We run a cable ship that lays and repairs subsea telecom cables, and we hire in burial vehicles at a high day rate.
We want our own tracked jet-trenching ROV, run from the ship through an umbilical, with the first one at work next season.

1. Bury cables of up to 100 mm diameter in sand and soft clay, with at least 1.25 m from the seabed to the top of the cable. Never bend a cable tighter than a 1.5 m radius.
2. Work at 3000 m, in seawater down to 2 °C.
3. Installed power is 300 hp (224 kW). The ship supplies 4000 V three-phase at 60 Hz, and a separate 3000 V, 6 kVA feed for instruments.
4. Jet water pressure is 8.6 bar at the pump outlet.
5. Drive along the seabed at 0.5 m/s. Lift off and swim with all equipment fitted, and hold position in a 1 m/s current from any side.
6. Some jobs are swimming only. With the driving gear taken off, the vehicle must be within 50 kg of neutral.
7. Find and follow a buried cable over a search width of at least 1.7 m.
8. Cut and grip cable under remote control, and lift 100 kg at 1.5 m reach.
9. The umbilical is ours: 45 mm, double-armoured, with power cores and six single-mode fibres. It also lifts the vehicle. Allow for 2.5 times the weight in air, with the umbilical leading up to 10° to the side.
10. Ready for the hangar, the vehicle must be no more than 6.5 m long and 4.3 m wide. The launch frame takes 10.5 t in air.
11. We and our sister company will take two a year. The aim is US$4 million each, without the ship's handling gear.

The designer's answer:

Three loads set the layout. The umbilical pulls 9.5 t × 9.81 × 2.5 = 233 kN at recovery, the sea presses at 30 MPa, and the swords may meet a boulder. The mass limit then ties the frame to the foam, because every kilogram that is heavy in water needs foam to carry it.

Apart from the camera heads, I drive everything that moves with oil. Eight thrusters, four tracks, seven cylinders and two arms could be electric, but each would need its own motor and drive for 3000 m. With oil, two main motors supply them all, and the drives are catalogue parts, which suits both the price and next season. One 224 kW motor would also do, but its failure would stop the whole vehicle. Two of 112 kW each feed one side. Each turns a 160 cm³ pump that gives 280 L/min at 210 bar, or 98 kW. The pump needs about 535 N m before losses, the motor gives 595 and the jaw coupling carries 940.

**Light enough to swim, heavy enough to drive**

The frame is welded 6061-T6 box, mostly 100 × 100 × 6, with 5052 plate. At two a year, sawn stock and cut plate need no dies. I estimate the frame at 1.45 t. A steel one with half the wall, 3 mm for most members and as thin as I would go in seawater, would add about 0.65 t in air and 0.9 t in water. The extra foam would weigh another 0.75 t, which breaks the 10.5 t limit.

About 6.6 m³ of syntactic foam at 460 kg/m³ lifts 6.6 × 565 = 3.7 t. Nearly all of it sits on top, with the machinery on a deck low in the frame, so the vehicle rights itself. The top foam is poured into two rigid, hard-coated foam skins, whose sides have 1° of draft so that they leave a mould. Common rigid foam would be crushed at 30 MPa, so the skins are cast in syntactic foam rated for 3000 m, at the same 460 kg/m³. Twelve M20 tie rods hold the modules to the frame.

With tracks on, I estimate the vehicle at 630 kg heavy in the sea, or 6.2 kN. Four vertical thrusters of 2.6 kN, canted 29°, lift 4 × 2.6 × cos 29° = 9.1 kN. With tracks off, it should be about 20 kg light.

Two full-length tracks would lie flat and bear better in clay, but they would need a large linkage to clear the skids on deck. I choose four short modules, each hung on one bought rotary actuator that is held by four M16 bolts. Swung to 59° below level, a module reaches 98 mm below the skids. Standing on four idlers in the sea takes 6.2 / 4 × 0.314 = 0.5 kN m from each actuator. Even the full weight in air, evenly shared, takes 7.3 kN m against a peak of 10.5. The 630 cm³ hub motors turn at 23 rpm on 14.5 L/min, and the 245 mm sprocket radius makes that 0.59 m/s.

Four horizontal thrusters of 3.9 kN stand at 45°, so they push equally ahead and sideways: 4 × 3.9 × 0.707 = 11.0 kN. A 1 m/s current on the beam pushes with about ½ × 1025 × 1.2 × 12.6 m² = 7.7 kN.

**Getting the cable down without bending it**

Two swords straddle the cable, so nobody has to lift it. At their narrowest, the nozzle heads stand 140 mm apart. The depressor between them is 120 mm wide and leaves 10 mm on each side. Cylinders slide the swords apart to suit the soil. The water pushes each feed pipe inward with 8.8 kN, and its cylinder pulls with 18 kN.

Each sword is 4-inch schedule 80 pipe in 316 with sixteen 10 mm jets, fed with 2650 L/min. The strainer's holes are 7 mm, so whatever passes them also passes the jets. Two 63 mm cylinders swing the pair, and relief valves open at 60 bar. That gives 37 kN × 0.41 to 0.48 m, or up to 18 kN m. If one sword takes it all, bare pipe would reach 18 × 10⁶ / 69 600 = 259 MPa at the root, above the 205 MPa yield of 316. A 20 mm spine therefore runs 1.4 m from the pivot. Beyond it the pipe sees about 130 MPa, at the first holes tapped for jets. Fatigue at their notches is still to be worked out.

Water enters along the pivot line, through hollow trunnions lined with acetal. Between the shop and 2 °C water the 114 mm bore closes by about 0.23 mm, and pressing in takes another 0.08, so I leave 0.6. The hangers are faced in line after welding, and an expansion joint keeps the pump's position from straining the swivel.

The depressor carries an HDPE shoe with a heel of 1500 mm radius, in a channel 104 mm wide and 80 deep. Fully down, the shoe reaches 1.52 m below the skids, or 1.42 m below the tracks.

Three search coils cover 1920 mm. Left lowered, their frame would make the vehicle 6.76 m long, so it folds upright.

**Dry where it must be, oil everywhere else**

A dry valve box would need an absurd lid: over its 164 mm opening, 12 mm plate would see 30 × 164² / (2 × 12²) = 2800 MPa. Valves and their boards therefore sit in oil held 0.5 bar above the sea, and 12 mm is enough. The price aim makes me give all nine boxes on the frame, six valve packs among them, one footprint, one lid and one gasket.

The computer, multiplexer, power supplies, breakers and lamp dimmer need air. They go in two turned 6061 pods, 270 mm outside and 210 inside. The bore sees 2 × 30.2 × 135² / (135² − 105²) = 153 MPa, and the cap seats 158, against a yield of 276.

**Hanging from the umbilical**

The armour is spread and potted in a 230 mm cone above a two-axis gimbal, which swings at least 20° each way. Its lower pin moves along a row of holes at 80 mm pitch, to bring the pull over the centre of gravity. Only the middle four leave the gimbal these 20°, because the end blocks of the lift beam stand in its way further out. The pin is in halves, so it can be drawn inside the lift well. On each side a 20 mm stainless doubler takes the pin at 117 kN / (60 × 20) = 97 MPa, or about 130 on one side when the umbilical leads 10° sideways. From there a welded tower, two deep beams and four diagonals lead the load down to the keel beams.

**Arms, hoses and assembly**

Each arm reaches 1.68 m from its swing axis. At full stretch 100 kg asks 100 × 9.81 × 1.62 = 1.59 kN m of the shoulder, where the cylinder gives at least 26.4 kN × 89 mm = 2.3. The elbow needs 0.95 and has 1.2, and the wrist needs 0.42 and has 0.48. At full stretch the joints can give 3.1, 1.39 and 0.55, which covers the arm's own weight. A bought cutter and gripper stand in holsters under the bow.

Arm hoses hang down the swing axis and are tied at the joints, so they twist but hardly stretch. Track hoses cross in a free loop.

The frame is welded first, then boxes, pods and power units go in. Depressor, swords, skids, horizontal thrusters and arms follow. The foam goes on after them, then the umbilical termination, vertical thrusters, rail, detection frame and tracks. Hoses come last. The pods' electronics draw out through the open stern.

**Check against the brief**

- Cable of 100 mm: met, with 4 mm to spare in the channel.
- Burial 1.25 m: met by geometry, 1.33 m on tracks for a 100 mm cable. The shoe reaches 1.42 m, but the lowest jets that face inward are 1.43 m down, and the cable's underside can lie no deeper than they cut.
- Bend radius 1.5 m: met on the heel, open under the bow, to be tested in the free span ahead of it. The shoe's leading corner is only 300 mm, so the cable must not be pulled up steeply against it. The inner trim blocks under the bow see to that. With the shoe fully down, their front lower edge is 537 mm above the corner and 1691 ahead of it, so the cable can rise at no more than arctan (537 / 1691) = 18°, and it would touch the corner only beyond the 70° of the shoe's face. Where the shoe first meets a 100 mm cable on the seabed, its face slopes 20° and the blocks allow arctan (139 / 2202) = 4°. Their square edges would bend it far tighter than 1.5 m, though, so a guide of that radius must be added there; the model has none yet.
- Sand and soft clay: to be tested. The depressor pushes down with only about 1.7 kN. The force that a stiff cable needs must be worked out; if it is more, the cylinder must grow.
- 3000 m: to be tested, above all the foam skins, though their grade is rated for that depth. 2 °C: met. The trunnion liners keep about 0.3 mm of play, and the tightest acetal bearings, the track idlers' hubs, about 0.1 mm.
- 300 hp on the ship's supplies, and 8.6 bar: met. Lamps and pod supplies take 12 × 0.25 + 1.65 = 4.65 kW of the 6 kVA. Full jetting takes 67 of each side's 98 kW, so full thrust is not available with it.
- 0.5 m/s: met on firm ground, 0.59; to be tested in soft clay. The belts stand on their idlers and do not lie flat, so in soft clay the skids and thrusters must help.
- Lift-off, current and neutral trim: to be tested. Thrusters running astern give less than their rating. That loss and the umbilical's drag must be calculated; lead plates under the stern correct the trim.
- Search width: met, 1.92 m. The coils ride about 0.96 m above the seabed, which costs detection depth: a cable buried 1.25 m lies 2.2 m below them. Finding it stays open until their supplier confirms that range; otherwise the frame must swing lower.
- Cutting, gripping and 100 kg at 1.5 m: met by calculation; the cutter takes 101 mm, the gripper 100. The arms can unfold only once the detection frame is lowered.
- Umbilical lift: to be tested. I estimate 85 MPa in the frame's worst joint at 3 g, against 110 for welded alloy. At 25 mm long, the two upper gimbal bushes would see 78 MPa at the 233 kN peak. I make them 43 mm, which brings it down to 233 000 / (60 × 2 × 43) = 45 MPa; they still need regular greasing and inspection. The lower pin is open: at 10°, 155 kN on one side, 34 mm outside the gimbal's boss, bends it to 155 000 × 34 / 21 200 = 249 MPa, past the 205 of 316. It needs a stronger steel, such as duplex.
- Size and mass: met, 5.5 m long, about 3.9 m wide over the track hoses, and 9.5 t against 10.5, to be confirmed by weighing.
- Two a year: nothing needs volume tooling, but the build time isn't known yet. First vehicle next season: open until suppliers confirm delivery.
- US$4 million: not costed. Catalogue hydraulics, sawn and cut stock and the shared boxes serve it.

design.py (build123d, millimetres) builds the pieces and their assembly, and ends with product, the parts list, where each made piece names the folder of its shop programs. Part 1 of 7:

FILE: design.py
"""Tracked jet-trenching ROV, 300 hp, 3000 m. X points to the bow, Y to port; x = 0 is the seam of the buoyancy."""

import functools
import math
from collections import defaultdict

from build123d import *


def sin(degrees):
    return math.sin(math.radians(degrees))


def cos(degrees):
    return math.cos(math.radians(degrees))


def tan(degrees):
    return math.tan(math.radians(degrees))


def polar(radius, degrees):
    return radius * cos(degrees), radius * sin(degrees)


def circle_of(count, diameter, first=0):
    return [polar(diameter / 2, first + 360 * k / count) for k in range(count)]


def corners(x, y, middle=(0, 0)):
    return [(middle[0] + a * x, middle[1] + b * y) for a in SIDES for b in SIDES]


X, Y, Z = Vector(1, 0, 0), Vector(0, 1, 0), Vector(0, 0, 1)
SIDES = (-1, 1)  # starboard, port
SIDE_NAME = {-1: "starboard", 1: "port"}
END_NAME = {1: "fore", -1: "aft"}

# Materials and finishes
SECTION = "aluminium 6061-T6"
MARINE = "aluminium 5052-H32"
RAIL_ALLOY = "aluminium 6063-T6"
STAINLESS = "stainless steel 316"
DUPLEX = "stainless steel 316"
ACETAL = "acetal (POM)"
YELLOW, GREY, LIGHT, BLACK = "#f2d50f plastic", "#858b8d paint", "#aab4ba paint", "#1b1d20 paint"
ANODISED, DARK = "#2b2e33 anodised", "#454b4e paint"
BRIGHT, PALE, BLUE = "aluminium", "stainless steel", "#1769c4 plastic"

# Fasteners: A4-70 stainless; those in tapped holes are set with thread lock
PITCH = {3: 0.5, 4: 0.7, 5: 0.8, 6: 1, 8: 1.25, 10: 1.5, 12: 1.75, 16: 2, 20: 2.5, 36: 4}
CLEAR = {3: 3.4, 4: 4.5, 5: 5.5, 6: 6.6, 8: 9, 10: 11, 12: 13.5, 16: 17.5, 20: 22}
HEXAGON = {8: (13, 5.3), 10: (16, 6.4), 12: (18, 7.5), 16: (24, 10), 20: (30, 12.5)}  # ISO 4017: across flats, head
CAP = {3: (5.5, 2.5), 4: (7, 3), 5: (8.5, 4), 6: (10, 5), 8: (13, 6), 10: (16, 8), 12: (18, 10)}  # ISO 4762: head, key
SUNK = {8: (17.92, 5)}  # ISO 10642: head, key
LOCK_NUT = {12: (10.8, 14.4), 16: (14.8, 19.6), 20: (18, 24)}  # ISO 7040: hexagon, over the collar
CIRCLIP = {20: (1.2, 19, 4), 25: (1.2, 23.9, 4.4), 30: (1.5, 28.6, 5)}  # DIN 471: thickness, groove, lug
WASHER = {10: (30, 2.5), 12: (37, 3)}  # ISO 10673, large: captive under heads that bear on plastics
PIN_HEAD, PIN_TAIL = 5, 6
PIN_PLAY, BUSH_PLAY, BUSH_PRESS = 0.2, 0.1, 0.08  # off the pin, on the bush's bore, on the bush's outside
FLOOD_D, FLOOD_AT = 16, 80  # every hollow member floods
CRUSH_TUBE, CRUSH_PLAY = {12: (20, 3), 20: (30, 4)}, 0.25  # welded in where a bolt goes through a hollow member

# Cylinders: bore, rod, stroke, closed length, pin, eye's width, base, piston, gland, grams of barrel and rod
RAMS = {
    "Sword": (63, 35, 500, 790, 30, 35, 28, 50, 84, 9800, 6900),
    "Detector": (50, 30, 300, 505, 25, 30, 22, 40, 73, 4500, 3260),
    "Depressor": (40, 25, 300, 475, 20, 24, 18, 32, 65, 3140, 2050),
    "Arm": (40, 20, 200, 375, 20, 24, 18, 32, 65, 2580, 1250),
}
EYE_BUSH_WALL, EYE_BUSH_PRESS, EYE_PLAY = 2, 0.06, 0.5
RAM_VALVES = {"Sword": "load-holding valve and cross-line relief valves set to 60 bar"}  # the others have a load-holding valve alone
RAM_NECK = {"Sword": 58, "Detector": 29, "Depressor": 24, "Arm": 24}  # from each pin to the barrel or rod

# Main frame: MIG-welded box sections
BEAM, DEEP_BEAM, LIGHT_BOX, BRACE = (100, 100, 6), (100, 160, 15), (80, 80, 5), (60, 60, 4)
HEAVY_BEAM, HEAVY_BRACE = (100, 100, 10), (60, 60, 6)  # walls
HALF = BEAM[0] / 2
LOWER_Z, UPPER_Z, DEEP_Z = 910, 1660, 1550  # middles of the lower and upper beams, underside of the deep ones
UNDER, FLOOR, CEILING = LOWER_Z - HALF, LOWER_Z + HALF, UPPER_Z - HALF
SIDE_Y, KEEL_Y, LONG_Y, BOW_X, STERN_X, BOW_CUT, STERN_CUT = 1340, 450, 1000, 1730, -1520, 300, 440
POST_X, FORE_POST_X, SHELF_BEAM_X, TOP_BOW_X, TOP_STERN_X = 350, 1350, 1560, 1670, -1715
OUTER_RIBS, CENTRE_RIBS = (-965, -350, 350, 725, 1200), (-965, -350, 150, 725, 1200)
DIAGONAL_Z, DIAGONAL_FOOT_X = DEEP_Z + DEEP_BEAM[1] / 2, {1: 1195, -1: 1350}  # over the keel beams: where they leave the deep beams, and land
OUTRIGGERS, BRACE_X, BRACE_Y = (890, 1270), 1645, (1150, 1320)
FENDER = (35, 50, 10)
DECK_T, DECK_LAP, BOW_DECK_T = 12, 30, 20
DECK, BOW_DECK = FLOOR + DECK_T, FLOOR + BOW_DECK_T
UPRIGHT_X, UPRIGHT_Y, UPRIGHT_TOP = 1760, 1312, 2000
STERN_BOOM_Y, STERN_BOOM_Z, STERN_SHELF_T = 1140, 2150, 10
LASHING_X, LASHING_END_X = 1450, 1495
PAD, PAD_BOLTS = (180, 80, 20), ((-70, 0), (70, 0))  # tapped, and welded to a beam

# Trim: with its tracks the vehicle is about 630 kg heavy in the sea and level within 2 degrees, without them about 20 kg light
TRIM_BLOCK, TRIM_CORNER, TRIM_BLOCKS, TRIM_STUDS = (380, 600), 60, ((1480, 195), (1480, 885)), (-100, 100)
WEIGHT, WEIGHT_AT, WEIGHT_STUDS, WEIGHTS = (200, 340, 30), (-1360, 200), (-140, 140), 3

# Skids
SKID_Y, SKID_AFT, SKID_FORE, INNER_RUNNER_Y = 1410, -1290, 2045, 1160
SKID_POST, SKID_POSTS, NOSE_POST_TOP = (60, 100, 4), (-1240, -700, -45, 1250), 965
SKID_BOLTS, SKID_BOLT_Y = (-825, -175, 525, 1175), SKID_Y - LIGHT_BOX[0] / 2
KNEE_X, KNEE_FOOT_Z, KNEE_PLATE = (SKID_POSTS[0], *SKID_POSTS[2:]), 110, (120, 10)  # the fore and aft knees
STEP_SEAM_X, STEP_SEAM, STEP_END_X, STEP_T, STEP_PLATE_AT = 1900, 4, 2100, 5, (1995, 1275)
STEP_SCREWS = corners(70, 100, (2001, 1271))
NOSE_X, NOSE_Y, NOSE_Z, NOSE_R = (1740, 2300), (1112, 1430), (490, 1000), 150
NOSE_SIDE_T, NOSE_WRAP_T, NOSE_BAR, NOSE_LIP_X = 15, 10, 50, 2110
NOSE_WIDTH = NOSE_Y[1] - NOSE_Y[0] - 2 * NOSE_SIDE_T
NOSE_BARS = corners((SKID_POST[1] + NOSE_BAR) / 2, 205, (SKID_FORE - SKID_POST[1] / 2, 730))
TONE_SENSOR_AT, TONE_STEM, NOSE_PLUG_AT, NOSE_CAP_AT = (2190, 795), 42, (2035, 790), (2210, 720)

# Track modules: u runs from the sprocket to the idler, v across it
TRACK_X, TRACK_Z, TRACK_LIFT, TRACK_SWING = (725, -965), 680, 17, 76
SPROCKET_R, IDLER_R, IDLER_U, SPREADER_U = 245, 215, 610, 318
TRACK_PLATE_T, INNER_PLATE_Y, OUTER_PLATE_Y = 15, 1427, 1838
TRACK_GAP = OUTER_PLATE_Y - INNER_PLATE_Y - TRACK_PLATE_T
BELT_W, BELT_T, CLEATS, CLEAT_H, DRIVE_BARS, BELT_LUGS = 386, 18, 38, 22, 10, 17
LUG_W, LUG_H = 310, 25  # the lugs guide the belt: 3 of play each way between the sprocket's rings, 5 between the idler's discs
RING_T, RING_INSET, DRIVE_BAR_D, DRIVE_BAR_R = 12, 28, 25, 228
HUB_D, HUB_PILOT, HUB_BOLTS, CASE_BOLTS = 230, 76, circle_of(6, 125), circle_of(5, 200)
SWING_HUB_BOLTS, SPREADER_BOLTS, IDLER_BOLTS = circle_of(6, 140), circle_of(3, 64, 90), circle_of(4, 106)
IDLER_T, IDLER_INSET, IDLER_SPIGOT, AXLE_D, AXLE_END = 25, 13, 74, 50, 36
IDLER_RECESS = (142, 9)  # it sinks the bolts' heads, which pass the tension nuts by 7 or more
TENSION_SLOT, TENSION_NUT_U, CLAMP_T = (425, 660), 527, 4
SWING_PORTS, HUB_PORTS = (-45, 0, 45), (-24, -3, 12, 25)  # two for oil, one for the sensor, and the hub's case drain
COUPLER_X, COUPLER_Y, COUPLER_H = {TRACK_X[0]: 875, TRACK_X[1]: -975}, 1352, 80
COUPLER_INLETS, COUPLER_OUTLETS = ((16, 36), (16, 62), (-16, 36), (-16, 62)), (-33, -11, 11, 33)
HUB_TAIL = 150
TRACK_SEAT_T, TRACK_SEAT_BOLTS, SEAT_GUSSETS = 20, corners(125, 105, (0, 1145)), (1085, 1205)

# Thrusters: nozzle, propeller, nozzle's length, pod, and the pod's end from the nozzle's middle
THRUSTERS = {"Horizontal": (500, 420, 210, 140, 380), "Vertical": (430, 380, 180, 130, 385)}
THRUSTER_AT, THRUSTER_SEAT_T, THRUSTER_BOLTS = (1140, 1200, 1310), 20, corners(45, 135)
THRUSTER_FOOT_T, THRUSTER_PORTS = 22, (60, 100, 140)  # from the pod's end: two for oil, and the case drain
CARRIER_Z, THRUSTER_CARRIER_T, CARRIER_BOLTS = 1670, 15, circle_of(4, 96, 45)

# Power units and water pumps
PLANT_Y, MOTOR_X, MOTOR_Z, MOTOR_D, MOTOR_LENGTH, FOOT_PAD = 740, -270, 1200, 400, 880, 25
MOTOR_BOLTS = corners(305, 165, (-775, PLANT_Y))
BELL_LENGTH, BELL_BOLTS, OIL_PUMP_BOLTS, DRIVE_SHAFT, KEY = 190, circle_of(6, 272), circle_of(4, 200, 45), 55, (16, 31.8)
COUPLING_D, HUB_LENGTH, SPIDER_T, JAWS, JAW_ANGLE, JAW_ROOT = 135, 67, 35.5, 4, 25, 80
OIL_PUMP_PORTS, OIL_INLET, FEED_BOSS, SUCTION_BOSS = (160, 215, 270), (125, -20, 210), 52, 80
VOLUTE_R, VOLUTE_Z, DISCHARGE_FLANGE, DISCHARGE_Z, DISCHARGE_BOLTS = 200, 1230, 220, 850, circle_of(4, 180, 45)
WATER_PUMP_BOLTS, STRAINER_BOLTS = corners(65, 120, (565, PLANT_Y)), circle_of(4, 236, 45)
WATER_PUMP_PORTS, WATER_PUMP_DRAIN, WATER_PUMP_SOCKET = ((-32, -400), (32, -400)), -450, -340
MESH_D, MESH_PITCH, MESH_R = 7, 11, 94  # what passes the strainer passes the jets

# Oil-filled boxes and valve packs
BOX, BOX_WALL, BOX_DEPTH, LEDGE, LID_T = (370, 200), 18, 80, 15, 12
LID_PORTS = [(s * 140, 0) for s in SIDES]  # the box is filled through one until oil stands in the other, and both are plugged
GASKET_T, GASKET_SET = 2, 1.7  # as cut, and squeezed 15 %
BOX_FEET = PACK_FEET = (BOX[0] / 2 + 12, 75)
LID_SCREWS = [(x, s * (BOX[1] - BOX_WALL) / 2) for x in (-172, -58, 58, 172) for s in SIDES] + [(s * (BOX[0] - BOX_WALL) / 2, 0) for s in SIDES]
PACK_H, PACK_Y, PACK_X, GALLERY_Y, VALVE_Y = 225, 1130, (-630, 0, 630), 24, {"Valve": 42, "Thruster": 45}
SENSOR_Z, SENSOR_STATIONS = 175, range(2, 8)
PORT_Z, GALLERY_Z = {"A": 62, "B": 116}, {"P": 89, "T": 35}
FEED_Z, FEED_BORE, FEED_ELBOW = {"P": 100, "T": 35}, 36, (60, 55)  # 280 L/min at 4.6 m/s
PACKS = {  # what the stations of each side's packs move; {} stands for the side
    "aft pack": ("Valve", PACK_X[0], [None, None, "aft {} track", "aft {} track swing", None, "depressor ram", "{} gap", "{} sword ram", None, None]),
    "thruster pack": ("Thruster", PACK_X[1], ["aft {} horizontal thruster", "aft {} vertical thruster", "fore {} vertical thruster", "fore {} horizontal thruster"]),
    "fore pack": ("Valve", PACK_X[2], ["{} tool", None, "fore {} track swing", "fore {} track", "{} arm swing", "{} arm shoulder ram", "{} arm elbow ram", "{} detector ram", "{} arm roll", "{} arm feed"]),
}
STATIONS = {"Valve": [(k - 4.5) * 32 for k in range(10)], "Thruster": [(k - 1.5) * 78 for k in range(4)]}
CARTRIDGES = {"Valve": (20, 31, 14, 15), "Thruster": (30, 52, 22, 18)}  # thread, coil, work port and its depth; all of pitch 1.5
CAVITY_NECK, CAVITY_STEPS = 37, ((2, 67), (3, 91), (4, 123))  # below the tap drill, each reamed step: so much under the thread, and its depth
SEAL_DEPTHS, SEAL_W = (41.5, 72, 96), 6  # the cartridge's lands: between B and P, P and A, A and T
DRIVER_BOARD, DRIVER_POSTS, STANDOFF_H = (280, 86), [(x, s * 37) for x in (-132, 0, 132) for s in SIDES], 12
DRIVER_Y, COIL_PLUG_PITCH, COIL_PLUG_Y, BUS_PLUG_AT = -32, 24, 32, (133, 10)
COIL_PINS = (-2.5, 0, 2.5)  # JST XH plug
STUD_ENDS = {14: (1.5, 11), 16: (1.5, 16), 22: (1.5, 15), 27: (2, 18.5), 32: (1.5, 18), 48: (2, 22)}  # pitch, length
BOX_H, BOX_X, BOX_OIL_PORT = 100, -30, (-45, 60)
JUNCTION_PORTS = [((k - 3) * 46, z) for z in (42, 76) for k in range(7)]

# Pods and tanks
POD_D, POD_BORE, POD_LENGTH, POD_Y, POD_X = 270, 210, 720, 160, -1370
POD_SEAT, CAP_T, CAP_SPIGOT, CAP_SCREWS, POD_PORTS = 212, 35, 40, circle_of(6, 243), [(0, 10), *circle_of(6, 150, 30), *circle_of(2, 150)]
POD_FITTINGS = {"control pod fore 1": "Fibre penetrator", "control pod aft 9": "Relief valve", "power pod aft 9": "Relief valve"}  # the other ports have connectors
POD_ANODE_AT = (0, -32)
SADDLE_X, SADDLE_BOLTS, SADDLE_T, SADDLE_H = (-1250, -770), (-320, 0, 320), 50, 160
POD_Z = DECK + SADDLE_H + 2
CHASSIS, CHASSIS_TAB, CHASSIS_DROP, CHASSIS_T, CHASSIS_BEND = (600, 180), (45, 40), 42, 3, 4
UNIT_SCREWS, CARD, CARD_POSTS, CARD_X, UNIT_X = corners(75, 25), (190, 130), corners(87, 57), 470, 180
LOGIC_SCREWS, WIRE_HOLE_X = corners(45, 30), 307
POD_UNITS = {"Power supply": (278, 127, 84), "Logic supply": (129, 97, 30), "Multiplexer": (225, 124, 95)}
BREAKER_X, BREAKER_SCREWS, REST_X, REST_T, REST_SCREWS = 344, ((0, -55), (0, 55)), 585, 20, (-40, 40)
RESERVOIR_AT, RESERVOIR_FEET, TRANSFORMER_X, TRANSFORMER_FEET = (880, 200), (145, 145), 1175, (85, 325)
COMPENSATORS, COMPENSATOR_FEET = ((-1392, 600), (-1238, 600), (-1392, 755)), (60, 60)
ANODE_X, ANODE_BOLT = (1220, 1300, 1380), 90
RESERVOIR_OUTLET = (-180, 0, 170)

# Case-drain filters, on the fore main posts
FILTER_Z, FILTER_REACH, FILTER_D, FILTER_H, FILTER_PAD_T = 1240, 115, 160, 220, 15
FILTER_FOOT, FILTER_BOLTS, FILTER_BANDS, FILTER_PORTS = (-35, 275), (-18, 258), (35, 160), [*circle_of(7, 116), (0, 0)]

# Swords, drawn about their pivot
SWORD_PIVOT, SWORD_DROP, SWORD_Y, SWORD_SLIDE = (900, 560), 60, 137, 100
PIPE_D, PIPE_WALL, ELBOW_R, SWORD_LENGTH = 114.3, 8.5, 102, 2370  # 4 inch schedule 80, short elbows
PIPE_BORE = PIPE_D - 2 * PIPE_WALL
JET_D, JETS = 10, [SWORD_LENGTH - 60 - 250 * k for k in range(8)]
JET_FLATS, JET_HEAD, JET_THREAD = 22, 10, (16, 1.5, 12)
FEED_D, FEED_LENGTH, TRUNNION_D, TRUNNION_BORE, TRUNNION_Y, TRUNNION_LENGTH = 114, 280, 150, 130, 350, 272
CHEEK_Y, CHEEK_T, HANGER_T, SWIVEL_SEAT = 352, 20, 20, 170
HANGER_Y, HANGER_SKIM, SWIVEL_FLANGE = KEEL_Y - HALF, 2, 272  # both hangers are faced and drilled in line after welding
SWIVEL_Y, SWIVEL_DOWELS = HANGER_Y - HANGER_SKIM, [polar(118, angle) for angle in (12, 168)]
BELLOWS_LENGTH, BELLOWS_FLANGE_T, BELLOWS_TIE_X = 130, 18, 125
SPINE_LENGTH, SPINE_TOP, TIP_T = 1400, 205, 20
SWIVEL_BOLTS = [polar(118, angle) for angle in (-20, 45, 135, 200)]
HANGER_HALF, HANGER_RIB_X, YOKE_STRUT, STRUT_SPIGOT = 165, 150, (100, -55), 30
LINER_LIP, COLD_PLAY, GUIDE_SEAT, GUIDE_COLLAR, GUIDE_SCREWS = 10, 0.4, 90, 6, circle_of(3, 102, 90)  # acetal closes 0.25 in water of 2 C
YOKE_BAR_D, YOKE_BARS, GAP_RAM_AT, GAP_RAM_BOLTS = 80, ((-330, 120), (-450, 130)), (-235, 125), corners(34, 34)
BAR_SPIGOT = (50, 18)  # the spigots carry the swords' torque into the cheeks, 40 kN at 45 MPa; the bolts only hold them in
GAP_RAM_PORTS = (45, 165, 105)
SWORD_RAM_HEAD, SWORD_RAM_FOOT, CLEVIS_GAP = (-430, 220), (460, 1577), 37
SWORD_RAM_Y = CHEEK_Y - CLEVIS_GAP / 2

# Depressor, drawn about its pivot
DEPRESSOR_PIVOT, DEPRESSOR_DROP, DEPRESSOR_LEVER, DEPRESSOR_RAM_FOOT = (150, 570), 70, polar(230, 52), (-470, 790)
BLADE_GAP, BLADE_T, BLADE_LENGTH, PACKER_T = 60, 12, 1070, 10
CHANNEL_W, CHANNEL_DEPTH, CHANNEL_T, CHANNEL_TOP, CHANNEL_U = BLADE_GAP + 2 * (BLADE_T + PACKER_T), 80, 8, 35, -650  # it takes a cable of 100
SHOE_V, SHOE_T, HEEL_U, HEEL_R, HEEL_TAIL = -95, 50, -1140, 1500, 40  # the cable leaves the heel level, bent to no less than HEEL_R
SPACER_D, SPACER_U, HEEL_SPACERS = 20, -830, 6
BOSS_D, BOSS_LENGTH, BUSH_SEAT, BRACKET_GAP, BRACKET_T = 60, 100, 35, 104, 10

# Detection frame: u runs along its arms, v toward the vehicle
DETECTOR_PIVOT, DETECTOR_Y, DETECTOR_LEAN = (2440, 960), 1040, 78
DETECTOR_BOX, DETECTOR_TAIL, DETECTOR_LENGTH = (100, 100, 5), 60, 1745
DETECTOR_HOLES, DETECTOR_LUG, DETECTOR_RAM_FOOT = (1025, 1325, 1625, 1690), polar(210, 50), (1790, 1125)
PANEL_U, PANEL_T, COIL, COIL_PITCH = (760, 1680), 20, (600, 800, 30), 660
PANEL_BOLTS, COIL_BOLTS = (800, 1175, 1540), corners(260, 360)

# Buoyancy: two modules, each drawn from the seam outward along +X
FOAM_Y, FOAM_Z, CREASE_Z, FOAM_TOP = 1500, 1710, 2300, 2490
FOAM_END = {1: 1715, -1: 1660}
SEAM, DRAFT = 2, 1
TOP_Y, END_INSET, CORNER_CUT = 1285, 220, (118, 100)
RECESS_X, RECESS_TOP_X, RECESS_Y = 1460, 1270, 765
WELL_X, WELL_Y = 418, 348
DUCT_X, DUCT_Y, DUCT_D, DUCT_CANT = 645, 910, 440, 29
SKIN, SKIN_TOP = 30, 60
FOAM_DENSITY = 0.46
DISH_AT, DISH = (1335, 450), (100, 50, 20)  # in the slope of the recess: mouth, floor, depth
TIE_RODS = [(350, 540), (350, 950), (1350, 1000)]
TIE_POCKET, TIE_WASHER, POCKET_DEPTH = 92, 88, 35  # the tie washers bear on the fill
ANCHOR_SHANK, ANCHOR_H = 36, 160  # cast into the fill
STRIP_PITCH, STRIP_W, STRIP_T, STRIP_MARGIN = 145, 108, 1, 24

# Booms
BOOM, BOOM_Y, BOOM_Z, BOOM_X = (140, 140, 6), 1045, 2185, (1450, 2270)
BOOM_SLEEVE, SLEEVE_LENGTH, BOOM_PAD = (152, 152, 6), 205, 40
SLEEVE_LIP = (164, 8)
BOOM_SLOT, BOOM_SLOT_W = (290, 630), 20

# Guard rail
RAIL, RAIL_POST, RAIL_BEND = (60, 4), (50, 4), 120
RAIL_Y, RAIL_AFT, RAIL_FORE, RAIL_SPLICE = 1495, -1650, 1995, -120
RAIL_LOW, RAIL_HIGH, RAIL_KINKS = 2695, 2970, (485, 1070)
RAIL_SLEEVE_T, RAIL_SLEEVE_LENGTH, RAIL_SLEEVE_R, STERN_SLEEVE_Y = 3, 130, RAIL[0] / 2 + 0.1, -160
POST_RUN, STAY_RUN, FOOT_T, FOOT_BOLTS, ANCHOR_D = 305, 255, 8, 46, 124
STAY_HEEL = 80  # the stays stand square on their feet
SIDE_POST_X, STERN_POST_Y, STAYS = 430, 700, {"Inner": (1200, 280), "Outer": (1370, 830)}
RAIL_FEET = {1: [(SIDE_POST_X, RAIL_Y - POST_RUN), *STAYS.values()], -1: [(SIDE_POST_X, RAIL_Y - POST_RUN), (-RAIL_AFT - POST_RUN, STERN_POST_Y)]}

# Arms: each link is drawn along X from its joint, in the plane of X and Z
ARM_AT, SWING_FLANGE, SWING_BOLTS, TURRET_BOLTS = (1580, 600), 120, (68, 68), corners(36, 22)
TURRET_Z, TURRET_T, TURRET_CHEEK = 12, 20, (44, 59)
SHOULDER, SHOULDER_RAM_FOOT, SHOULDER_RAM_HEAD, SHOULDER_POSE, SHOULDER_RANGE = (60, 220), (113, 101), (478, -55), 35, (-27, 65)
UPPER_ARM, ELBOW_RAM_FOOT, ELBOW_LEVER, ELBOW_POSE, ELBOW_RANGE = 680, (215, 95), polar(110, 160), -125, (-130, -25)
ARM_WEB, ARM_WEB_X, ARM_WEB_Z, ARM_CAP_T = (BLADE_GAP, 60, 6), (35, 580), 3, 10  # the box lies between the two cylinders, and ends short of the elbow's levers
FORK_ROOT = 55  # half the depth of the upper arm's plates where they leave the box for the elbow
LEVER_Y, KNUCKLE, KNUCKLE_T, ROUND_BOLTS = (13, 28), 140, 15, corners(22, 42)
ROLL_LENGTH, FOREARM, FOREARM_LENGTH, SQUARE_BOLTS = 145, 124, 173, corners(50, 50)
FOREARM_ROOM, FOREARM_SCREWS, WRIST_CARD, WRIST_POSTS = (125, 84, 80), [*corners(72, 30), (0, -51), (0, 51)], (110, 70), corners(50, 30)
WRIST_REACH, WRIST_POSE, WRIST_RANGE, WRIST_HALF, WRIST_BOLTS = 64, 30, 60, 62, circle_of(4, 56, 45)
YOKE_REACH, WRIST_MOTOR_LENGTH, PALM_T = 75, 149, 10
JAW_PIVOT, JAW_OFFSET, JAW_LINK, JAW_CRANK, JAW_POSE, JAW_SWING = (293, 46), (-12, 34), 80, 32, 17.5, 27.5
FINGER_T, LINK_Y, PALM_Y, JAW_PIN = 15, (8, 14), (14.5, 24.5), 10
BODY_PORTS, PITCH_PORTS, SWING_SOCKETS = ((-14, 45), (14, 45), (0, 70)), ((-30, -14), (-30, 14), (-8, 0)), ((-24, -160), (24, -160), (0, -130))
FOREARM_PORTS, UNDER_PORTS, RISER_Y, BLOCK_SCREWS, BLOCK_H = (-30, 30), (-13, 13), 30, corners(12, 30), 36
WRIST_CARD_H, WRIST_PLUGS_X, WRIST_PLUGS_Y, WRIST_BUS_X, WRIST_CONNECTOR_Z = 50, (-30, -10, 10), 24, 48, 25
DOWEL_PRESS = 0.04
TURRET_DOWELS, ROUND_DOWELS, SQUARE_DOWELS, WRIST_DOWELS = circle_of(2, 68, 90), circle_of(2, 96, 90), circle_of(2, 100), circle_of(2, 56)  # they carry the torque
HOLSTER_AT, HOLSTER_Z, HOLSTER_H, HOLSTER_FLOOR = (2080, 220), 160, 70, (150, 10)  # an arm grips the T-bar from above, and lifts the tool clear

# Instruments
SHELF_Z, SHELF_T, SHELF_AFT, SHELF_Y = UPPER_Z + HALF, 12, 1475, 755
SHELF = SHELF_Z + SHELF_T
MOUNT_BOLTS, FLANGE_BOLTS, CARRIER_T = ((-20, 0), (20, 0)), circle_of(3, 144, 180), 8
PAN_BOLTS, TILT_Z, TILT_HALF, TILT_BOLTS = corners(25, 46), 150, 72, circle_of(3, 48, 90)
CENTRE_HEAD_X, SIDE_HEAD_X, SIDE_HEAD_Z, SONAR_X, TRANSPONDER_AT, JUNCTION_AT = 1675, 2060, 1720, 1890, (1630, 668), (1590, 350)
HEAD_STACK, SIDE_OFFSET = {105: "Lamp", 200: "Lamp", 315: "Camera"}, 95
SHELF_ROW_X, SHELF_ROW = 1810, {-440: "Lamp", -290: "Lamp", 150: "Camera", 290: "Lamp", 440: "Lamp"}
STERN_SHELF, STERN_ROW_X, STERN_ROW = STERN_BOOM_Z + 10 + HALF, -1840, {100: "Lamp", 300: "Camera", 600: "Lamp"}
BEACON_Y, STROBE_Y = -600, -125
BELLY_ROW_X, BELLY_ROW = -1650, {-245: "Lamp", 135: "Camera", 245: "Lamp"}  # the depressor stows between them
BELLY_SENSORS, SENSOR_SOCKET_Z = {-340: "Altimeter", 340: "Depth sensor"}, 40

# Lift point; lengths of the gimbal and the restrictor run from the lower pin
TOWER_Y, TOWER_T, TOWER_HALF, TOWER_TOP, LIFT_Z, LIFT_PITCH, LIFT_PIN = 100, 20, 370, 2455, 2380, 80, 60
TOWER_FOOT, TOWER_NECK, TOWER_SPREAD = 1580, 2280, 330  # up to its neck the tower is a box, which spreads along the deep beams
TOWER_X = POST_X - HALF - TOWER_T
LIFT_PIN_HEAD, PIN_CAP_D, CAP_BOLTS, CROSS_PIN_GRIP, DOUBLER_DOWELS = (104, 10), 76, circle_of(2, 30), 143, [(x, 2322) for x in (-240, 240)]
LIFT_BOSS_D, LIFT_SEAT, LIFT_COLLAR, CROSS_BUSH_LENGTH = 96, 70, (88, 3), 43  # 9.5 t presses the bronze to 18 MPa
KEEPER_D, KEEPER_R = 10, 42  # a dowel in each pin's head keeps the pin still, so that only the bushes turn on it
LIFT_HOLES = [((k - 3.5) * LIFT_PITCH, LIFT_Z) for k in range(8)]
DOUBLER_BOLTS, END_BLOCK, END_BLOCK_AT, END_BLOCK_BOLTS = [(x, 2322) for x in (-320, -160, 0, 160, 320)], (76, 100), (332, 2400), (-25, 25)
EYE_THREAD, EYE_TAPPED = (36, 54), 62
LIFT_X, LIFT_LEAN, CROSS_PIN, SOCKET_Z, COLLAR_H = -40, 6, 260, 560, 75
UMBILICAL_D, RESTRICTOR_D, ELEMENT_H, ELEMENTS, STRAP_W, STRAPS = 45, 255, 230, 4, 40, (45, 145)
BASKET = [(50, 0), (UMBILICAL_D / 2 + 0.5, 230)]  # the cone in the socket: five diameters of the cable long, over two across
STOP_HALF, STOP_H, STOP_GAP, STOP_BOLT_X, STOP_LINER_D = (80, 42), 50, 3, 54, 55
SOCKET_D, SOCKET_H, SOCKET_FLANGE_T = 120, 245, 25


# ---------------------------------------------------------------- features

PIECES = {}  # name: its entry in the product
FEATURES = {}  # name: the stock, profile and holes that it is built from
LISTED = ("holes", "threads", "grooves", "pockets")
_building = []
LOW = (Align.CENTER, Align.CENTER, Align.MIN)


def piece(name, **entry):
    """Enters a piece in the parts list, and keeps its solid and its features once it is built."""
    PIECES[name] = entry

    def keep(make):
        @functools.cache
        @functools.wraps(make)
        def built():
            _building.append({kind: [] for kind in LISTED})
            part = make()
            FEATURES[name] = _building.pop()
            return part

        return built

    return keep


def made(name, material, finish, **more):
    return piece(name, folder=name.lower().replace(" ", "_"), material=material, finish=finish, **more)


def bought(name, sold_as, material, finish, grams, **more):
    return piece(name, bought=sold_as, material=material, finish=finish, grams=grams, **more)


def note(kind, value):
    if _building:
        _building[-1][kind].append(value) if kind in LISTED else _building[-1].update({kind: value})


def level(spots, z):
    return [(x, y, z) for x, y in spots]


def outline(points):
    """A face in XY through (x, y) or (x, y, corner radius)."""
    spots, marks = [Vector(p[0], p[1]) for p in points], []
    for k, p in enumerate(points):
        here, radius = spots[k], p[2] if len(p) > 2 else 0
        back, on = (spots[k - 1] - here).normalized(), (spots[(k + 1) % len(spots)] - here).normalized()
        half = back.get_angle(on) / 2
        reach = radius / tan(half) if radius else 0
        crown = here + (back + on).normalized() * (radius / sin(half) - radius) if radius else None
        marks.append((here + back * reach, crown, here + on * reach))
    edges = []
    for (start, crown, end), following in zip(marks, marks[1:] + marks[:1]):
        if crown is not None:
            edges.append(Edge.make_three_point_arc(start, crown, end))
        if (following[0] - end).length > 1e-6:
            edges.append(Edge.make_line(end, following[0]))
    return Face(Wire(edges))


def rounded(x0, x1, y0, y1, radius=0):
    return outline([(x0, y0, radius), (x1, y0, radius), (x1, y1, radius), (x0, y1, radius)])


def disc(diameter, middle=(0, 0)):
    return Face(Wire(Edge.make_circle(diameter / 2, Plane(origin=(*middle, 0)))))


def wrapped(circles):
    """The face inside a band laid anticlockwise round circles (x, y, radius)."""
    ways = [math.degrees(math.atan2(b[1] - a[1], b[0] - a[0]) - math.acos((a[2] - b[2]) / math.dist(a[:2], b[:2]))) for a, b in zip(circles, circles[1:] + circles[:1])]
    on = lambda c, angle: Vector(c[0], c[1]) + Vector(*polar(c[2], angle))
    edges = []
    for k, c in enumerate(circles):
        come, go = ways[k - 1], ways[k]
        edges.append(Edge.make_three_point_arc(on(c, come), on(c, come + (go - come) % 360 / 2), on(c, go)))
        edges.append(Edge.make_line(on(c, go), on(circles[(k + 1) % len(circles)], go)))
    return Face(Wire(edges))


def slot(a, b, width):
    return wrapped([(*a, width / 2), (*b, width / 2)])


def plate(face, thickness, windows=()):
    """A flat piece from z = 0 upward."""
    extrude(face, amount=thickness, dir=Z)
    if windows:
        extrude(list(windows), amount=thickness, dir=Z, mode=Mode.SUBTRACT)
    note("thickness", thickness)


def block(x0, x1, y0, y1, z0, z1, radius=0, mode=Mode.ADD):
    extrude(rounded(x0, x1, y0, y1, radius).moved(Location((0, 0, z0))), amount=z1 - z0, dir=Z, mode=mode)


def pocket(x0, x1, y0, y1, top, depth, radius=0, open_ended=False):
    block(x0, x1, y0, y1, top - depth, top, radius, Mode.SUBTRACT)
    note("pockets", dict(box=(x0, x1, y0, y1), top=top, depth=depth, radius=radius, open_ended=open_ended))


def rod(diameter, starts, way, length, mode=Mode.ADD):
    with Locations(*[Plane(origin=start, z_dir=way) for start in starts]):
        Cylinder(diameter / 2, length, align=LOW, mode=mode)


def turned(profile, at=Location(), mode=Mode.ADD):
    """A body of revolution about Z through (radius, z) or (radius, z, corner radius)."""
    revolve((Plane.XZ.location * outline(profile)).moved(at), Axis(at), mode=mode)
    note("profile", profile)


def groove(root, lip, z0, z1):
    """A turned groove between two diameters."""
    revolve(Plane.XZ.location * rounded(min(root, lip) / 2, max(root, lip) / 2, z0, z1), Axis.Z, mode=Mode.SUBTRACT)
    note("grooves", (root, lip, z0, z1))


def drill(diameter, starts, way, depth, kind="plain"):
    """Through holes; kind is "plain", or "fit" for a reamed or bored seat."""
    rod(diameter, starts, way, depth, Mode.SUBTRACT)
    for start in starts:
        note("holes", dict(kind=kind, d=diameter, at=tuple(start), way=tuple(way), depth=depth, through=True))


def blind(diameter, starts, way, depth, record=True, kind="plain"):
    """Holes that end in the drill's point."""
    rod(diameter, starts, way, depth, Mode.SUBTRACT)
    with Locations(*[Plane(origin=Vector(start) + way * depth, z_dir=way) for start in starts]):
        Cone(diameter / 2, 0, diameter / 2 / tan(59), align=LOW, mode=Mode.SUBTRACT)
    for start in starts * record:
        note("holes", dict(kind=kind, d=diameter, at=tuple(start), way=tuple(way), depth=depth, through=False))


def tap(size, starts, way, depth, through=False, pitch=None, drilled=None):
    """Tapped holes, drawn at the major diameter; a blind one is drilled three pitches deeper."""
    pitch = pitch or PITCH[size]
    drilled = depth if through else drilled or depth + 3 * pitch
    core = round(size - pitch + 0.01, 1)
    rod(size, starts, way, depth, Mode.SUBTRACT)
    if not through:
        blind(core, starts, way, drilled, record=False)
    for start in starts:
        note("holes", dict(kind="tap", d=core, size=size, pitch=pitch, at=tuple(start), way=tuple(way), depth=drilled, thread=depth, through=through))
        note("threads", {"male": False, "d": size, "pitch": pitch, "from": list(start), "to": list(Vector(start) + way * depth)})


def stud(size, start, way, length, pitch=None):
    rod(size, [start], way, length)
    note("threads", {"male": True, "d": size, "pitch": pitch or PITCH[size], "from": list(start), "to": list(Vector(start) + way * length)})


def pierce(diameter, spots, kind="plain"):
    """Holes through the plate in hand."""
    thickness = _building[-1]["thickness"]
    drill(diameter, level(spots, thickness), -Z, thickness, kind)


def pierce_tapped(size, spots, pitch=None):
    thickness = _building[-1]["thickness"]
    tap(size, level(spots, thickness), -Z, thickness, through=True, pitch=pitch)


def recess(diameter, depth):
    """A round recess in the top of the plate in hand, about its origin."""
    rod(diameter, [(0, 0, _building[-1]["thickness"])], -Z, depth, Mode.SUBTRACT)
    note("recess", (diameter, depth))


def countersink(size, starts, way, depth):
    """Through holes for countersunk screws."""
    head = SUNK[size][0]
    rod(CLEAR[size], starts, way, depth, Mode.SUBTRACT)
    with Locations(*[Plane(origin=start, z_dir=way) for start in starts]):
        Cone(head / 2, 0, head / 2, align=LOW, mode=Mode.SUBTRACT)
    for start in starts:
        note("holes", dict(kind="sunk", d=CLEAR[size], head=head, at=tuple(start), way=tuple(way), depth=depth, through=True))


def sawn(section, length, mitres=(0, 0), bevels=(0, 0)):
    """Stock along X from 0: (d, wall) tube, (width, height, wall) box; no wall makes it solid."""
    *size, wall = section
    if len(size) == 1:
        faces = [disc(size[0] - 2 * inset) for inset in (0, wall)]
    else:
        faces = [rounded(i - size[0] / 2, size[0] / 2 - i, i - size[1] / 2, size[1] / 2 - i, 1.5 * wall - i) for i in (0, wall)]
    over = 2 * max(size)
    for face, mode in zip(faces[: 2 if wall else 1], (Mode.ADD, Mode.SUBTRACT)):
        extrude(Plane.YZ.offset(-over).location * face, amount=length + 2 * over, dir=X, mode=mode)
    for x, mitre, bevel, keep in zip((0, length), mitres, bevels, (Keep.TOP, Keep.BOTTOM)):
        split(bisect_by=Plane(origin=(x, 0, 0), z_dir=(1, -tan(mitre), -tan(bevel))), keep=keep)
    note("stock", dict(section=section, length=length, mitres=mitres, bevels=bevels))


def member(section, length, mitres=(0, 0), bevels=(0, 0), bolts=(), size=12):
    """A box member along X with two flood holes below, and upright holes for crush tubes at (x, y)."""
    width, height, wall = section
    with BuildPart() as part:
        sawn(section, length, mitres, bevels)
        drill(FLOOD_D, [(x, 0, -height / 2) for x in {min(FLOOD_AT, length / 2), max(length - FLOOD_AT, length / 2)}], Z, wall)
        if bolts:
            drill(CRUSH_TUBE[size][0] + CRUSH_PLAY, level(bolts, height / 2), -Z, height)
    return part.part


def bent(points, section, radius):
    """A tube bent through points."""
    with BuildLine() as line:
        FilletPolyline(*points, radius=radius)
    ring = disc(section[0]) - disc(section[0] - 2 * section[1])
    start = Plane(origin=points[0], z_dir=Vector(points[1]) - Vector(points[0]))
    sweep(start.location * ring.face(), line.wire())
    note("bends", dict(points=points, section=section, radius=radius))


def sleeve(outside, bore, length, edge=0.5):
    """A plain turned ring from z = 0, with its edges broken."""
    r, b = outside / 2, bore / 2
    with BuildPart() as part:
        turned([(b + edge, 0), (r - edge, 0), (r, edge), (r, length - edge), (r - edge, length), (b + edge, length), (b, length - edge), (b, edge)])
    return part.part


def bush(pin, seat, length, flange, collar):
    """A flanged bush: the flange's underside at z = 0, the body below it."""
    r, b = (seat + BUSH_PRESS) / 2, (pin + BUSH_PLAY) / 2
    with BuildPart() as part:
        turned([(b + 0.5, -length), (r - 0.4, -length), (r, 1 - length), (r, 0), (flange / 2, 0), (flange / 2, collar), (b + 0.5, collar), (b, collar - 0.5), (b, 0.5 - length)])
    return part.part


def pin(d, grip):
    """A headed pin with a DIN 471 groove: the head's underside at z = 0, the shank below it."""
    r, head, (thickness, root, _) = (d - PIN_PLAY) / 2, d / 2 + 5, CIRCLIP[d]
    end = -grip - PIN_TAIL
    with BuildPart() as part:
        turned([(0, end), (r - 1, end), (r, end + 1), (r, 0), (head, 0), (head, PIN_HEAD - 1), (head - 1, PIN_HEAD), (0, PIN_HEAD)])
        groove(root, d + 2, -grip - thickness - 0.4, -grip - 0.3)
    return part.part


# ---------------------------------------------------------------- standard parts


@functools.cache
def make_bolt(size, length):
    flats, head = HEXAGON[size]
    with BuildPart() as bolt:
        with BuildSketch():
            RegularPolygon(flats / 2, 6, major_radius=False)
        extrude(amount=head)
        rod(size, [(0, 0, 0)], -Z, length)
    return bolt.part


@functools.cache
def make_screw(size, length):
    head, key = CAP[size]
    with BuildPart() as screw:
        rod(head, [(0, 0, 0)], Z, size)
        rod(size, [(0, 0, 0)], -Z, length)
        with BuildSketch(Plane.XY.offset(size)):
            RegularPolygon(key / 2, 6, major_radius=False)
        extrude(amount=-0.55 * size, mode=Mode.SUBTRACT)
    return screw.part


@functools.cache
def make_sunk_screw(size, length):
    head, key = SUNK[size]
    with BuildPart() as screw:
        turned([(0, -length), (size / 2, -length), (size / 2, (size - head) / 2), (head / 2, 0), (0, 0)])
        with BuildSketch():
            RegularPolygon(key / 2, 6, major_radius=False)
        extrude(amount=-0.45 * size, mode=Mode.SUBTRACT)
    return screw.part


def with_washer(fastener, size):
    """A captive washer's underside at z = 0, the fastener's head on it."""
    diameter, thickness = WASHER[size]
    with BuildPart() as part:
        rod(diameter, [(0, 0, 0)], Z, thickness)
        add(Pos(0, 0, thickness) * fastener)
    return part.part


@functools.cache
def make_washer_bolt(size, length):
    return with_washer(make_bolt(size, length), size)


@functools.cache
def make_nut(size):
    flats, (body, high) = HEXAGON[size][0], LOCK_NUT[size]
    with BuildPart() as nut:
        with BuildSketch():
            RegularPolygon(flats / 2, 6, major_radius=False)
        extrude(amount=body)
        rod(0.9 * flats, [(0, 0, body)], Z, high - body)
        rod(size, [(0, 0, 0)], Z, high, Mode.SUBTRACT)
    return nut.part


@functools.cache
def make_studding(size, length):
    with BuildPart() as studding:
        rod(size, [(0, 0, 0)], -Z, length)
    return studding.part


@functools.cache
def make_dowel(d, length):
    with BuildPart() as dowel:
        turned([(0, 0), (0.4 * d, 0), (d / 2, 0.1 * d), (d / 2, length - 0.1 * d), (0.4 * d, length), (0, length)])
    return dowel.part


@functools.cache
def make_circlip(d):
    thickness, root, lug = CIRCLIP[d]
    with BuildPart() as ring:
        with BuildSketch():
            with Locations((0, 0.13 * lug)):
                Circle(root / 2 + 0.55 * lug)
            with Locations((0, -root / 2)):
                Rectangle(3 * lug, 1.6 * lug)
            Circle(root / 2, mode=Mode.SUBTRACT)
            Rectangle(lug, d, align=(Align.CENTER, Align.MAX), mode=Mode.SUBTRACT)
        extrude(amount=thickness)
    return ring.part


@functools.cache
def make_o_ring(bore, cord):
    with BuildPart() as ring:
        Torus((bore + cord) / 2, cord / 2)
    return ring.part


def ram_eye(kind, x, way):
    d, width = RAMS[kind][4:6]
    rod(2 * d, [(x, -width / 2, 0)], Y, width)
    block(*sorted((x, x + way * (RAM_NECK[kind] + 1))), -width / 2, width / 2, -0.8 * d, 0.8 * d)
    rod(d + 2 * EYE_BUSH_WALL, [(x, -width / 2, 0)], Y, width, Mode.SUBTRACT)


@functools.cache
def make_eye_bush(d, width):
    return sleeve(d + 2 * EYE_BUSH_WALL + EYE_BUSH_PRESS, d + BUSH_PLAY, width)


def ram_tube(kind):
    return RAMS[kind][0] + (12 if RAMS[kind][0] > 50 else 10)


def ram_ports(kind):
    *_, closed, _, _, base, _, gland, _, _ = RAMS[kind]
    foot, head = RAM_NECK[kind] + base + 4, closed - RAM_NECK[kind] - 12 - gland
    return foot, head, foot + 50  # two oil ports, and the transducer's socket


@functools.cache
def make_barrel(kind):
    """The foot pin lies along Y at the origin, the rod points to +X, the ports face +Z."""
    bore, stem, _, closed, _, _, base, _, gland, *_ = RAMS[kind]
    neck, tube = RAM_NECK[kind], ram_tube(kind)
    front = closed - neck - 12
    with BuildPart() as barrel:
        rod(tube, [(neck, 0, 0)], X, front - neck)
        rod(22, [(x, 0, 0) for x in ram_ports(kind)], Z, tube / 2 + 8)
        rod(bore, [(neck + base, 0, 0)], X, front - gland - neck - base, Mode.SUBTRACT)
        rod(stem + 0.1, [(front - gland, 0, 0)], X, gland, Mode.SUBTRACT)
        ram_eye(kind, 0, 1)
    return barrel.part


@functools.cache
def make_piston_rod(kind):
    """Drawn closed, in the barrel's coordinates."""
    bore, stem, _, closed, _, _, base, piston, *_ = RAMS[kind]
    tail = RAM_NECK[kind] + base
    with BuildPart() as piston_rod:
        rod(bore - 0.1, [(tail, 0, 0)], X, piston)
        rod(stem, [(tail, 0, 0)], X, closed - RAM_NECK[kind] + 2 - tail)
        ram_eye(kind, closed, -1)
    return piston_rod.part


# ---------------------------------------------------------------- main frame

MITRED = (22.5, -22.5)
SIDE_START, SIDE_END = STERN_X + STERN_CUT, BOW_X - BOW_CUT


@made("Side beam", SECTION, GREY)
def make_side_beam():
    """The starboard one; for port it is turned over, so it floods from both faces."""
    bolts = [(x - SIDE_START, SIDE_Y - SKID_BOLT_Y) for x in SKID_BOLTS]
    with BuildPart() as beam:
        sawn(BEAM, SIDE_END - SIDE_START, MITRED)
        drill(CRUSH_TUBE[12][0] + CRUSH_PLAY, level(bolts, HALF), -Z, BEAM[1])
        drill(FLOOD_D, level([(-550 - SIDE_START, 0), (1000 - SIDE_START, 0)], HALF), -Z, BEAM[1])
    return beam.part


@made("Bow corner", SECTION, GREY)
def make_bow_corner():
    return member(BEAM, BOW_CUT * math.sqrt(2), MITRED)


@made("Stern corner", SECTION, GREY)
def make_stern_corner():
    return member(BEAM, STERN_CUT * math.sqrt(2), MITRED)


@made("Bow beam", SECTION, GREY)
def make_bow_beam():
    return member(BEAM, 2 * (SIDE_Y - BOW_CUT), MITRED)


@made("Stern beam", SECTION, GREY)
def make_stern_beam():
    return member(BEAM, 2 * (SIDE_Y - STERN_CUT), MITRED)


@made("Keel beam", SECTION, GREY)
def make_keel_beam():
    return member(BEAM, BOW_X - STERN_X - BEAM[0])


@made("Outer rib", SECTION, GREY)
def make_outer_rib():
    return member(BEAM, SIDE_Y - KEEL_Y - BEAM[0])


@made("Track rib", SECTION, GREY)
def make_track_rib():
    return member(HEAVY_BEAM, SIDE_Y - KEEL_Y - BEAM[0])


@made("Centre rib", SECTION, GREY)
def make_centre_rib():
    return member(BEAM, 2 * KEEL_Y - BEAM[0])


@made("Main post", SECTION, GREY)
def make_main_post():
    return member(HEAVY_BEAM, DEEP_Z - FLOOR)


@made("End post", SECTION, GREY)
def make_end_post():
    return member(BEAM, CEILING - FLOOR)


BRACE_LEAN = math.degrees(math.atan2(BRACE_Y[1] - BRACE_Y[0], CEILING - FLOOR))


@made("Bow brace", SECTION, LIGHT)
def make_bow_brace():
    return member(HEAVY_BRACE, (CEILING - FLOOR) / cos(BRACE_LEAN), (-BRACE_LEAN, -BRACE_LEAN))


@made("Deep beam", SECTION, GREY)
def make_deep_beam():
    reach = SIDE_Y + HALF
    return member(DEEP_BEAM, 2 * reach, bolts=[(reach + y, 0) for x, y in both_sides(TIE_RODS) if x == POST_X], size=20)


def diagonal_slope(end):
    return math.degrees(math.atan2(DIAGONAL_Z - FLOOR, DIAGONAL_FOOT_X[end] - POST_X - HALF))


def diagonal(end):
    """From a deep beam down to the keel beam. With them, 9.5 t at 3 g stresses no joint of the frame past 85 MPa; welded, the alloy yields at 110."""
    slope = diagonal_slope(end)
    return member(BEAM, (DIAGONAL_Z - FLOOR) / sin(slope), (-slope, 90 - slope))


@made("Fore diagonal", SECTION, GREY)
def make_fore_diagonal():
    return diagonal(1)


@made("Aft diagonal", SECTION, GREY)
def make_aft_diagonal():
    return diagonal(-1)


@made("Middle girder", SECTION, GREY)
def make_middle_girder():
    return member(BEAM, 2 * POST_X - BEAM[0])


def girder(end_x):
    return member(HEAVY_BEAM, end_x - POST_X - HALF, bolts=[(x - POST_X - HALF, 0) for x, _ in TIE_RODS if x != POST_X], size=20)


@made("Fore girder", SECTION, GREY)
def make_fore_girder():
    return girder(TOP_BOW_X + HALF)


@made("Aft girder", SECTION, GREY)
def make_aft_girder():
    return girder(-TOP_STERN_X - HALF)


@made("Cross beam", SECTION, GREY)
def make_cross_beam():
    return member(HEAVY_BEAM, 2 * LONG_Y - BEAM[0])


@made("Transom", SECTION, GREY)
def make_transom():
    return member(BEAM, 2 * STERN_BOOM_Y + BEAM[0])


@made("Outrigger", SECTION, GREY)
def make_outrigger():
    """It also floods through its sides, which no thruster seat covers."""
    with BuildPart() as outrigger:
        add(member(BEAM, SIDE_Y - LONG_Y))
        drill(FLOOD_D, [(FLOOD_AT, HALF, HALF / 2)], -Y, BEAM[0])
    return outrigger.part


FENDER_LENGTH = {"Long": 2 * POST_X + BEAM[0], "Short": OUTRIGGERS[1] - OUTRIGGERS[0] + BEAM[0]}


@made("Long fender beam", SECTION, GREY)
def make_long_fender_beam():
    return member(BEAM, FENDER_LENGTH["Long"])

@made("Short fender beam", SECTION, GREY)
def make_short_fender_beam():
    return member(BEAM, FENDER_LENGTH["Short"])


def bar(section, length):
    with BuildPart() as part:
        sawn(section, length)
    return part.part


@made("Crush tube 12x80", SECTION, GREY)
def make_crush_tube_12x80():
    return bar(CRUSH_TUBE[12], LIGHT_BOX[1])


@made("Crush tube 12x100", SECTION, GREY)
def make_crush_tube_12x100():
    return bar(CRUSH_TUBE[12], BEAM[1])


@made("Crush tube 20x100", SECTION, GREY)
def make_crush_tube_20x100():
    return bar(CRUSH_TUBE[20], BEAM[1])


@made("Crush tube 20x160", SECTION, GREY)
def make_crush_tube_20x160():
    return bar(CRUSH_TUBE[20], DEEP_BEAM[1])


@made("Long fender", "rubber EPDM", "black rubber")
def make_long_fender():
    return bar(FENDER, FENDER_LENGTH["Long"])


@made("Short fender", "rubber EPDM", "black rubber")
def make_short_fender():
    return bar(FENDER, FENDER_LENGTH["Short"])


@made("Lashing lug", SECTION, GREY)
def make_lashing_lug():
    """A solid end to the fender beam; a swivel eye hangs under it, and turns to the chain. 23 kN of side pull stresses its weld to 70 MPa."""
    root = OUTRIGGERS[1] + HALF
    with BuildPart() as lug:
        sawn((*BEAM[:2], 0), LASHING_END_X - root)
        tap(EYE_THREAD[0], [(LASHING_X - root, 0, -HALF)], Z, EYE_TAPPED)
    return lug.part


@made("Bolting pad", MARINE, GREY)
def make_bolting_pad():
    length, width, thickness = PAD
    with BuildPart() as pad:
        plate(rounded(-length / 2, length / 2, -width / 2, width / 2, 10), thickness)
        pierce_tapped(12, PAD_BOLTS)
    return pad.part


@made("Boom post", SECTION, GREY)
def make_boom_post():
    return member(BEAM, STERN_BOOM_Z - BOOM[1] / 2 - UPPER_Z - HALF)


@made("Stern bar", SECTION, GREY)
def make_stern_bar():
    return member(BEAM, 2 * STERN_BOOM_Y - BOOM[0])


@made("Bow upright", SECTION, BLACK)
def make_bow_upright():
    return member(LIGHT_BOX, UPRIGHT_TOP - CEILING)


@made("Upright cap", MARINE, BLACK)
def make_upright_cap():
    with BuildPart() as cap:
        plate(rounded(-38, 38, -38, 38, 6), 6)
    return cap.part


def post_notches(spots):
    return [rounded(x - HALF - 12, x + HALF + 12, y - HALF - 12, y + HALF + 12, 12) for x, y in spots]


def diagonal_notches(end, sides):
    x, half = end * DIAGONAL_FOOT_X[end], HALF / sin(diagonal_slope(end)) + 20
    return [rounded(x - half, x + half, s * KEEL_Y - HALF - 12, s * KEEL_Y + HALF + 12, 12) for s in sides]


def trim_studs(aft):
    """Where the trim blocks' aft or fore studs pass the decks, on the port side: inner, outer."""
    return [(x + TRIM_STUDS[not aft], y) for x, y in TRIM_BLOCKS]


def weight_studs():
    return both_sides([(WEIGHT_AT[0], WEIGHT_AT[1] + y) for y in WEIGHT_STUDS])


@made("Side deck", MARINE, DARK)
def make_side_deck():
    inner, outer, aft, fore = KEEL_Y + HALF - DECK_LAP, SIDE_Y - HALF + 20, STERN_X + DECK_LAP, 1440
    edge = [(aft, inner), (fore, inner), (fore, outer - 25), (fore - 25, outer), (SIDE_START + 15, outer), (aft, SIDE_Y - STERN_CUT - 15)]
    notches = post_notches([(STERN_X, KEEL_Y), (FORE_POST_X, KEEL_Y), *[(e * POST_X, y) for e in SIDES for y in (KEEL_Y, SIDE_Y)]])
    notches += diagonal_notches(1, [1]) + diagonal_notches(-1, [1])
    drains = [rounded(-880, -560, 600, 860, 60), rounded(-240, 240, 560, 960, 60), rounded(900, 1120, 960, 1240, 60), disc(DISCHARGE_FLANGE + 20, (SWORD_PIVOT[0], PLANT_Y)), disc(80, (1340, 575))]
    with BuildPart() as deck:
        plate(outline(edge), DECK_T, notches + drains)
        pierce(CLEAR[16], MOTOR_BOLTS + WATER_PUMP_BOLTS)
        pierce(CLEAR[20], trim_studs(True)[1:])
        pierce_tapped(8, [p for x in PACK_X for p in corners(*PACK_FEET, (x, PACK_Y))])
        pierce_tapped(8, [p for at in COMPENSATORS for p in corners(*COMPENSATOR_FEET, at)] + [(x, PLANT_Y + s * ANODE_BOLT) for x in ANODE_X for s in SIDES])
    return deck.part


@made("Aft deck", MARINE, DARK)
def make_aft_deck():
    width = KEEL_Y - HALF + DECK_LAP
    notches = post_notches([(x, s * KEEL_Y) for x in (STERN_X, -POST_X) for s in SIDES]) + diagonal_notches(-1, SIDES)
    with BuildPart() as deck:
        plate(rounded(STERN_X + DECK_LAP, CENTRE_RIBS[2] + DECK_LAP, -width, width), DECK_T, notches + [rounded(-590, -430, -300, 300, 60)])
        pierce_tapped(12, [(x, y) for x in SADDLE_X for y in SADDLE_BOLTS])
        pierce_tapped(8, corners(*BOX_FEET, (BOX_X, 0)))
        pierce(CLEAR[20], weight_studs())
    return deck.part


@made("Fore deck", MARINE, DARK)
def make_fore_deck():
    width = KEEL_Y - HALF + DECK_LAP
    with BuildPart() as deck:
        plate(rounded(CENTRE_RIBS[3] - 25, 1440, -width, width), DECK_T, post_notches([(FORE_POST_X, s * KEEL_Y) for s in SIDES]) + diagonal_notches(1, SIDES))
        pierce_tapped(10, [p for s in SIDES for p in corners(*RESERVOIR_FEET, (RESERVOIR_AT[0], s * RESERVOIR_AT[1]))] + corners(*TRANSFORMER_FEET, (TRANSFORMER_X, 0)))
        pierce(CLEAR[20], both_sides(trim_studs(True)[:1]))
    return deck.part


@made("Bow deck", MARINE, DARK)
def make_bow_deck():
    with BuildPart() as deck:
        plate(rounded(1460, BOW_X + 35, -930, 930, 30), BOW_DECK_T)
        pierce(SWING_FLANGE + 4, both_sides([ARM_AT]))
        pierce(CLEAR[12], [p for at in both_sides([ARM_AT]) for p in corners(*SWING_BOLTS, at)])
        pierce(CLEAR[20], both_sides(trim_studs(False)))
    return deck.part


@bought("Trim block", "trim block of syntactic foam, 380 x 380 x 600, 3000 m, 460 kg/m3, coated, with two 22 mm holes", "epoxy resin", "#17191b plastic", 37700)
def make_trim_block():
    side, height = TRIM_BLOCK
    with BuildPart() as trim:
        block(-side / 2, side / 2, -side / 2, side / 2, -height, 0)
        chamfer(trim.edges().filter_by(Axis.Z), TRIM_CORNER)
        drill(CLEAR[20], [(x, 0, 0) for x in TRIM_STUDS], -Z, height)
    return trim.part


@bought("Trim weight", "lead ballast plate 340 x 200 x 30, coated, with two 22 mm holes", "lead", DARK, 22800)
def make_trim_weight():
    length, width, thickness = WEIGHT
    with BuildPart() as weight:
        plate(rounded(-length / 2, length / 2, -width / 2, width / 2, 12), thickness)
        pierce(CLEAR[20], [(0, y) for y in WEIGHT_STUDS])
    return weight.part


# ---------------------------------------------------------------- skids

RUNNER_Y, SKID_RAIL_Z = SKID_Y - BRACE[0] / 2, UNDER - LIGHT_BOX[1] / 2
NOSE_POST_X = SKID_FORE - SKID_POST[1] / 2
KNEE_FOOT_Y, KNEE_TOP = RUNNER_Y - SKID_POST[0] / 2, UNDER - PAD[2] - KNEE_PLATE[1]
KNEE_SLOPE = math.degrees(math.atan2(KNEE_TOP - KNEE_FOOT_Z, KNEE_FOOT_Y - KEEL_Y))


@made("Skid rail", SECTION, GREY)
def make_skid_rail():
    return member(LIGHT_BOX, SKID_FORE - SKID_POST[1] - SKID_AFT, bolts=[(x - SKID_AFT, 0) for x in SKID_BOLTS])


@made("Runner", SECTION, GREY)
def make_runner():
    return bar(BRACE, SKID_FORE - SKID_AFT)


@made("Runner tie", SECTION, GREY)
def make_runner_tie():
    return member(BRACE, RUNNER_Y - INNER_RUNNER_Y - BRACE[0])


@made("Skid post", SECTION, GREY)
def make_skid_post():
    return member(SKID_POST, UNDER - LIGHT_BOX[1] - BRACE[1])


@made("Skid knee", SECTION, GREY)
def make_skid_knee():
    """From the foot of a post to the keel beam: three of them take a sideways landing of 0.5 g, 20 kN each."""
    return member(BRACE, (KNEE_FOOT_Y - KEEL_Y) / cos(KNEE_SLOPE), (-KNEE_SLOPE, 90 - KNEE_SLOPE))


@made("Knee plate", MARINE, GREY)
def make_knee_plate():
    width, thickness = KNEE_PLATE
    with BuildPart() as knee:
        plate(rounded(-PAD[0] / 2, PAD[0] / 2, -width / 2, width / 2, 10), thickness)
        pierce(CLEAR[12], PAD_BOLTS)
    return knee.part


@made("Nose post", SECTION, GREY)
def make_nose_post():
    return member(SKID_POST, NOSE_POST_TOP - BRACE[1])


@made("Nose bar", SECTION, GREY)
def make_nose_bar():
    with BuildPart() as part:
        sawn((NOSE_BAR, NOSE_BAR, 0), NOSE_WIDTH)
        for x, way in ((0, X), (NOSE_WIDTH, -X)):
            tap(10, [(x, 0, 0)], way, 24)
    return part.part
